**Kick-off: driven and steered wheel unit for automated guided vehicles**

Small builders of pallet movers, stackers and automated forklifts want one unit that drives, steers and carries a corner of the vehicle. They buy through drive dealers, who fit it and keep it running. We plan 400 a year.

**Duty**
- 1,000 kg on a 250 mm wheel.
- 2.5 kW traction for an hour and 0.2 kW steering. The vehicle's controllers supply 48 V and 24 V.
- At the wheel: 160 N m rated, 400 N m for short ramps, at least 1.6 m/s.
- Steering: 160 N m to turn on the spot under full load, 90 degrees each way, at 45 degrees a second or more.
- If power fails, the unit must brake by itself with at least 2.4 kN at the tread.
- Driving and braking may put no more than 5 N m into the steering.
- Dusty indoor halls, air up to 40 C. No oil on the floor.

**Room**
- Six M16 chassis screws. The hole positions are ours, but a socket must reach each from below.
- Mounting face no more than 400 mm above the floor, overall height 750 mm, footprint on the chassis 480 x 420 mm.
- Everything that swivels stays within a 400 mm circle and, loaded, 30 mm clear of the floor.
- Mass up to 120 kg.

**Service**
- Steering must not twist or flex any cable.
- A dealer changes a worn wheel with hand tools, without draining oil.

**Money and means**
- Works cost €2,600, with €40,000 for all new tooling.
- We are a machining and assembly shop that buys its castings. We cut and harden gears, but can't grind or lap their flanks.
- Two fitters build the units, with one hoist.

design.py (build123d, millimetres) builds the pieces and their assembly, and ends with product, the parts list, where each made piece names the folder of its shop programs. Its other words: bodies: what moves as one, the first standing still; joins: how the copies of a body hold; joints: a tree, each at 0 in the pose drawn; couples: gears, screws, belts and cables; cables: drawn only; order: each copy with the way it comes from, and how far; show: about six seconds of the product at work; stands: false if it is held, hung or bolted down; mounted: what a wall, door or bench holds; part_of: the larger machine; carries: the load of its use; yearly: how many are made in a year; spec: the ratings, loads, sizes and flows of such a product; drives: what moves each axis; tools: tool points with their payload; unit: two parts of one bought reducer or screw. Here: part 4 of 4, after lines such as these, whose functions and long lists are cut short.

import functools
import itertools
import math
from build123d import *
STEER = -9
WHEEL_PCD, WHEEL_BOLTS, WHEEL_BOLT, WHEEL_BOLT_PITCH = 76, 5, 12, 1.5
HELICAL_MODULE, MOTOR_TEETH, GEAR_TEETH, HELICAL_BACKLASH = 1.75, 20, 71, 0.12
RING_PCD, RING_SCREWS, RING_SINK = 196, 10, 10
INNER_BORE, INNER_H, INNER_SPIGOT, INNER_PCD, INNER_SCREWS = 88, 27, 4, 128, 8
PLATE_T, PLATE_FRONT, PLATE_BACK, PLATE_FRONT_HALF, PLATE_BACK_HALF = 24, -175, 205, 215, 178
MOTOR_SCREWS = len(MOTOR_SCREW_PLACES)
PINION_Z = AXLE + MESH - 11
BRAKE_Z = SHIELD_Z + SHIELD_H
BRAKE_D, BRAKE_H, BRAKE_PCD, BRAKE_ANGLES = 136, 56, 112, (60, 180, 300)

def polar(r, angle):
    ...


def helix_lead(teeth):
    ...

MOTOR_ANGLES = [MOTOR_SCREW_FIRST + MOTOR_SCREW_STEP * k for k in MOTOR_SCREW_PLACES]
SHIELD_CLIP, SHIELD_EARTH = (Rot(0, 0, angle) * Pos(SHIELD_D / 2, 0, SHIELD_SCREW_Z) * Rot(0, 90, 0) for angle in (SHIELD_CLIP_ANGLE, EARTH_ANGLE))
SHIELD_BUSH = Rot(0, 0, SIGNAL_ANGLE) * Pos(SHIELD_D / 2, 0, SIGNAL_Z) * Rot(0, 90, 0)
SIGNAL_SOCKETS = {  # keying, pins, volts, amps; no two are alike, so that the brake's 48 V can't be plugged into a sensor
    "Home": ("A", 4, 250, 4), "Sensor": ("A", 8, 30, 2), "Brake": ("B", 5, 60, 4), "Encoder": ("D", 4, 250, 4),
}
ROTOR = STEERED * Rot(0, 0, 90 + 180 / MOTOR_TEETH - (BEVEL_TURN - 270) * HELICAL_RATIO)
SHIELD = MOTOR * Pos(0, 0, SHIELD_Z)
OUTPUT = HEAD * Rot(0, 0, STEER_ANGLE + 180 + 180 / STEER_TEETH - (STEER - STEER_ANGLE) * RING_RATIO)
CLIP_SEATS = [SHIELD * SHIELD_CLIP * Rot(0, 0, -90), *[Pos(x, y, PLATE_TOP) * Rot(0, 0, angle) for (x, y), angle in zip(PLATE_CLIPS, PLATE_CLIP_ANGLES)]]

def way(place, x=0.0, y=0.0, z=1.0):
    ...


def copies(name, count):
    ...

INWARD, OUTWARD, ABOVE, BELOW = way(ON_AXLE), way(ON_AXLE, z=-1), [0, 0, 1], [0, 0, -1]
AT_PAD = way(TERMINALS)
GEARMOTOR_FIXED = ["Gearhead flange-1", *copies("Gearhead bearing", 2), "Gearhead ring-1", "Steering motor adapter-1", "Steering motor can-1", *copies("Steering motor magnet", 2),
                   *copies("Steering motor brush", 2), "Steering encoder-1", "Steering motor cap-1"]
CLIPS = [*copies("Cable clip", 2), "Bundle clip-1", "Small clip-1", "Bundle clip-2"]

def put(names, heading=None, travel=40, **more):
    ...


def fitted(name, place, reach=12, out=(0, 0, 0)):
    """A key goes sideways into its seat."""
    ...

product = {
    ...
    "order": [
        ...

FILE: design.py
        put(copies("Ring screw", RING_SCREWS), ABOVE, 50),
        {"group": "plate", "steps": [
            put("Mounting plate-1"),
            put([*GEARMOTOR_FIXED, "Gearhead output-1", "Gearhead carrier-1", "Steering motor armature-1"], ABOVE, 60),
            put(copies("Gearhead screw", 4), BELOW, 45),
            fitted("Steering key-1", OUTPUT, 4.5, (0, 0, -45)),
            put("Steering pinion-1", BELOW, 50),
            put("End washer-2", BELOW, 15),
            put("End screw-2", BELOW, 30),
        ]},
        put("@plate", ABOVE, 45),
        put(copies("Slewing screw", INNER_SCREWS), ABOVE, 45),
        put("Home switch-1", ABOVE, 30),
        put("Home switch nut-1", ABOVE, 40),
        {"group": "motor", "steps": [
            put("Lower shield-1"),
            put(["Drive bearing outer ring-1", "Drive bearing inner ring-1"], ABOVE, 60),
            put("Bearing circlip-1", ABOVE, 45),
            {"group": "stator", "steps": [
                put("Finned shell-1"),
                put(["Stator core-1", "Stator winding-1"], ABOVE, 200),
                put("Temperature sensor-1", ABOVE, 30),
                put("Lead grommet-1", ABOVE, 30),
            ]},
            put("@stator", ABOVE, 15),
            {"group": "rotor", "steps": [
                put("Motor shaft-1"),
                put("Cage rotor-1", ABOVE, 240),
                put("Pole ring-1", ABOVE, 75),
                put(["Top bearing outer ring-1", "Top bearing inner ring-1"], ABOVE, 60),
            ]},
            put("@rotor", ABOVE, 320),
            put("Wave washer-1", ABOVE, 45),
            {"group": "upper shield", "steps": [put("Upper shield-1"), put("Sensor board-1", BELOW, 20), put(copies("Board screw", 2), BELOW, 20), put("Signal bush-1", way(SHIELD * SHIELD_BUSH), 15)]},
            put("@upper shield", ABOVE, 70),
            put(copies("Tie rod", 4), ABOVE, 245),
            put("Pinion O-ring-1", in_place="opened"),  # stretched over the shaft
            fitted("Motor key-1", ROTOR),
            put("Motor pinion-1", BELOW, 65),
            put("End washer-1", BELOW, 15),
            put("End screw-1", BELOW, 30),
            *[put(name, way(SHIELD * SHIELD_EARTH), 20) for name in (*copies("Earth washer", 2), "Earth screw-1")],
            put(["Terminal block-1", *copies("Terminal stud", 3)], AT_PAD, 20),
            put(copies("Block screw", 2), AT_PAD, 35),
            put(copies("Cable lug", 3), AT_PAD, 30),
            put(copies("Terminal washer", 3), AT_PAD, 30),
            put(copies("Terminal nut", 3), AT_PAD, 30),
        ]},
        put("@motor", path=[[0, 0, 25], [0, 0, 85]], lead=helix_lead(MOTOR_TEETH), at=[0, 0, PINION_Z]),  # the helical pinion winds into mesh
        *[put(name, path=[[0, 0, 35], [*polar(30, a), 0]]) for name, a in zip(copies("Motor screw", MOTOR_SCREWS), MOTOR_ANGLES)],
        fitted("Brake key-1", ROTOR),
        put(["Brake magnet-1", "Brake coil-1", "Brake armature-1", *copies("Brake spring", 6), "Brake disc-1", "Brake hub-1"], ABOVE, 40),
        put(copies("Brake screw", 3), ABOVE, 75),
        put("Brake circlip-1", ABOVE, 40),
        put("Dust band-1", ABOVE, 65),
        put("Socket bracket-1", ABOVE, 20),
        put(copies("Bracket screw", 2), ABOVE, 50),
        *[put([f"{name} socket {part}-1" for part in ("shell", "insert", "contacts")], [0, -1, 0], 20) for name in SIGNAL_SOCKETS],
        put("Power socket-1", [0, -1, 0], 20),
        put([f"{name} socket nut-1" for name in (*SIGNAL_SOCKETS, "Power")], [0, 1, 0], 15),
        *[put(name, way(seat), 20) for k, (seat, held) in enumerate(zip(CLIP_SEATS, CLIPS)) for name in (held, f"Clip washer-{k + 1}", f"Clip screw-{k + 1}")],
        {"group": "wheel", "steps": [put("Wheel centre-1"), put("Tread-1", in_place="poured")]},
        put("@wheel", OUTWARD, 100),
        put(copies("Wheel bolt", WHEEL_BOLTS), OUTWARD, 40),
    ],
    "show": [
        {"move": {"wheel": 360}, "seconds": 1, "steady": True},
        {"move": {"steer": 45 - STEER, "wheel": 630}, "seconds": 1.4},
        {"move": {"steer": -60 - STEER, "wheel": 1080}, "seconds": 2.6},
        {"move": {"steer": 0, "wheel": 1440}, "seconds": 1.4},
    ],
    "carries": [{"on": ["Tread-1"], "newtons": 9810, "way": ABOVE}],
    "stands": False,
    "mounted": ["Mounting plate-1"],
    "part_of": "automated guided vehicle",
    "spec": {
        "grams": 105000,
        "size": [2 * PLATE_FRONT_HALF, PLATE_BACK - PLATE_FRONT, BRAKE_Z + BRAKE_H],
        "volts": 48,
        "watts": 2700,
        "loads": [{"joint": "wheel", "newton_metres": 160}, {"joint": "steer", "newton_metres": 160}],  # on the spot under 1,000 kg: 144 of scrub, and the ring's and seals' drag
    },
}
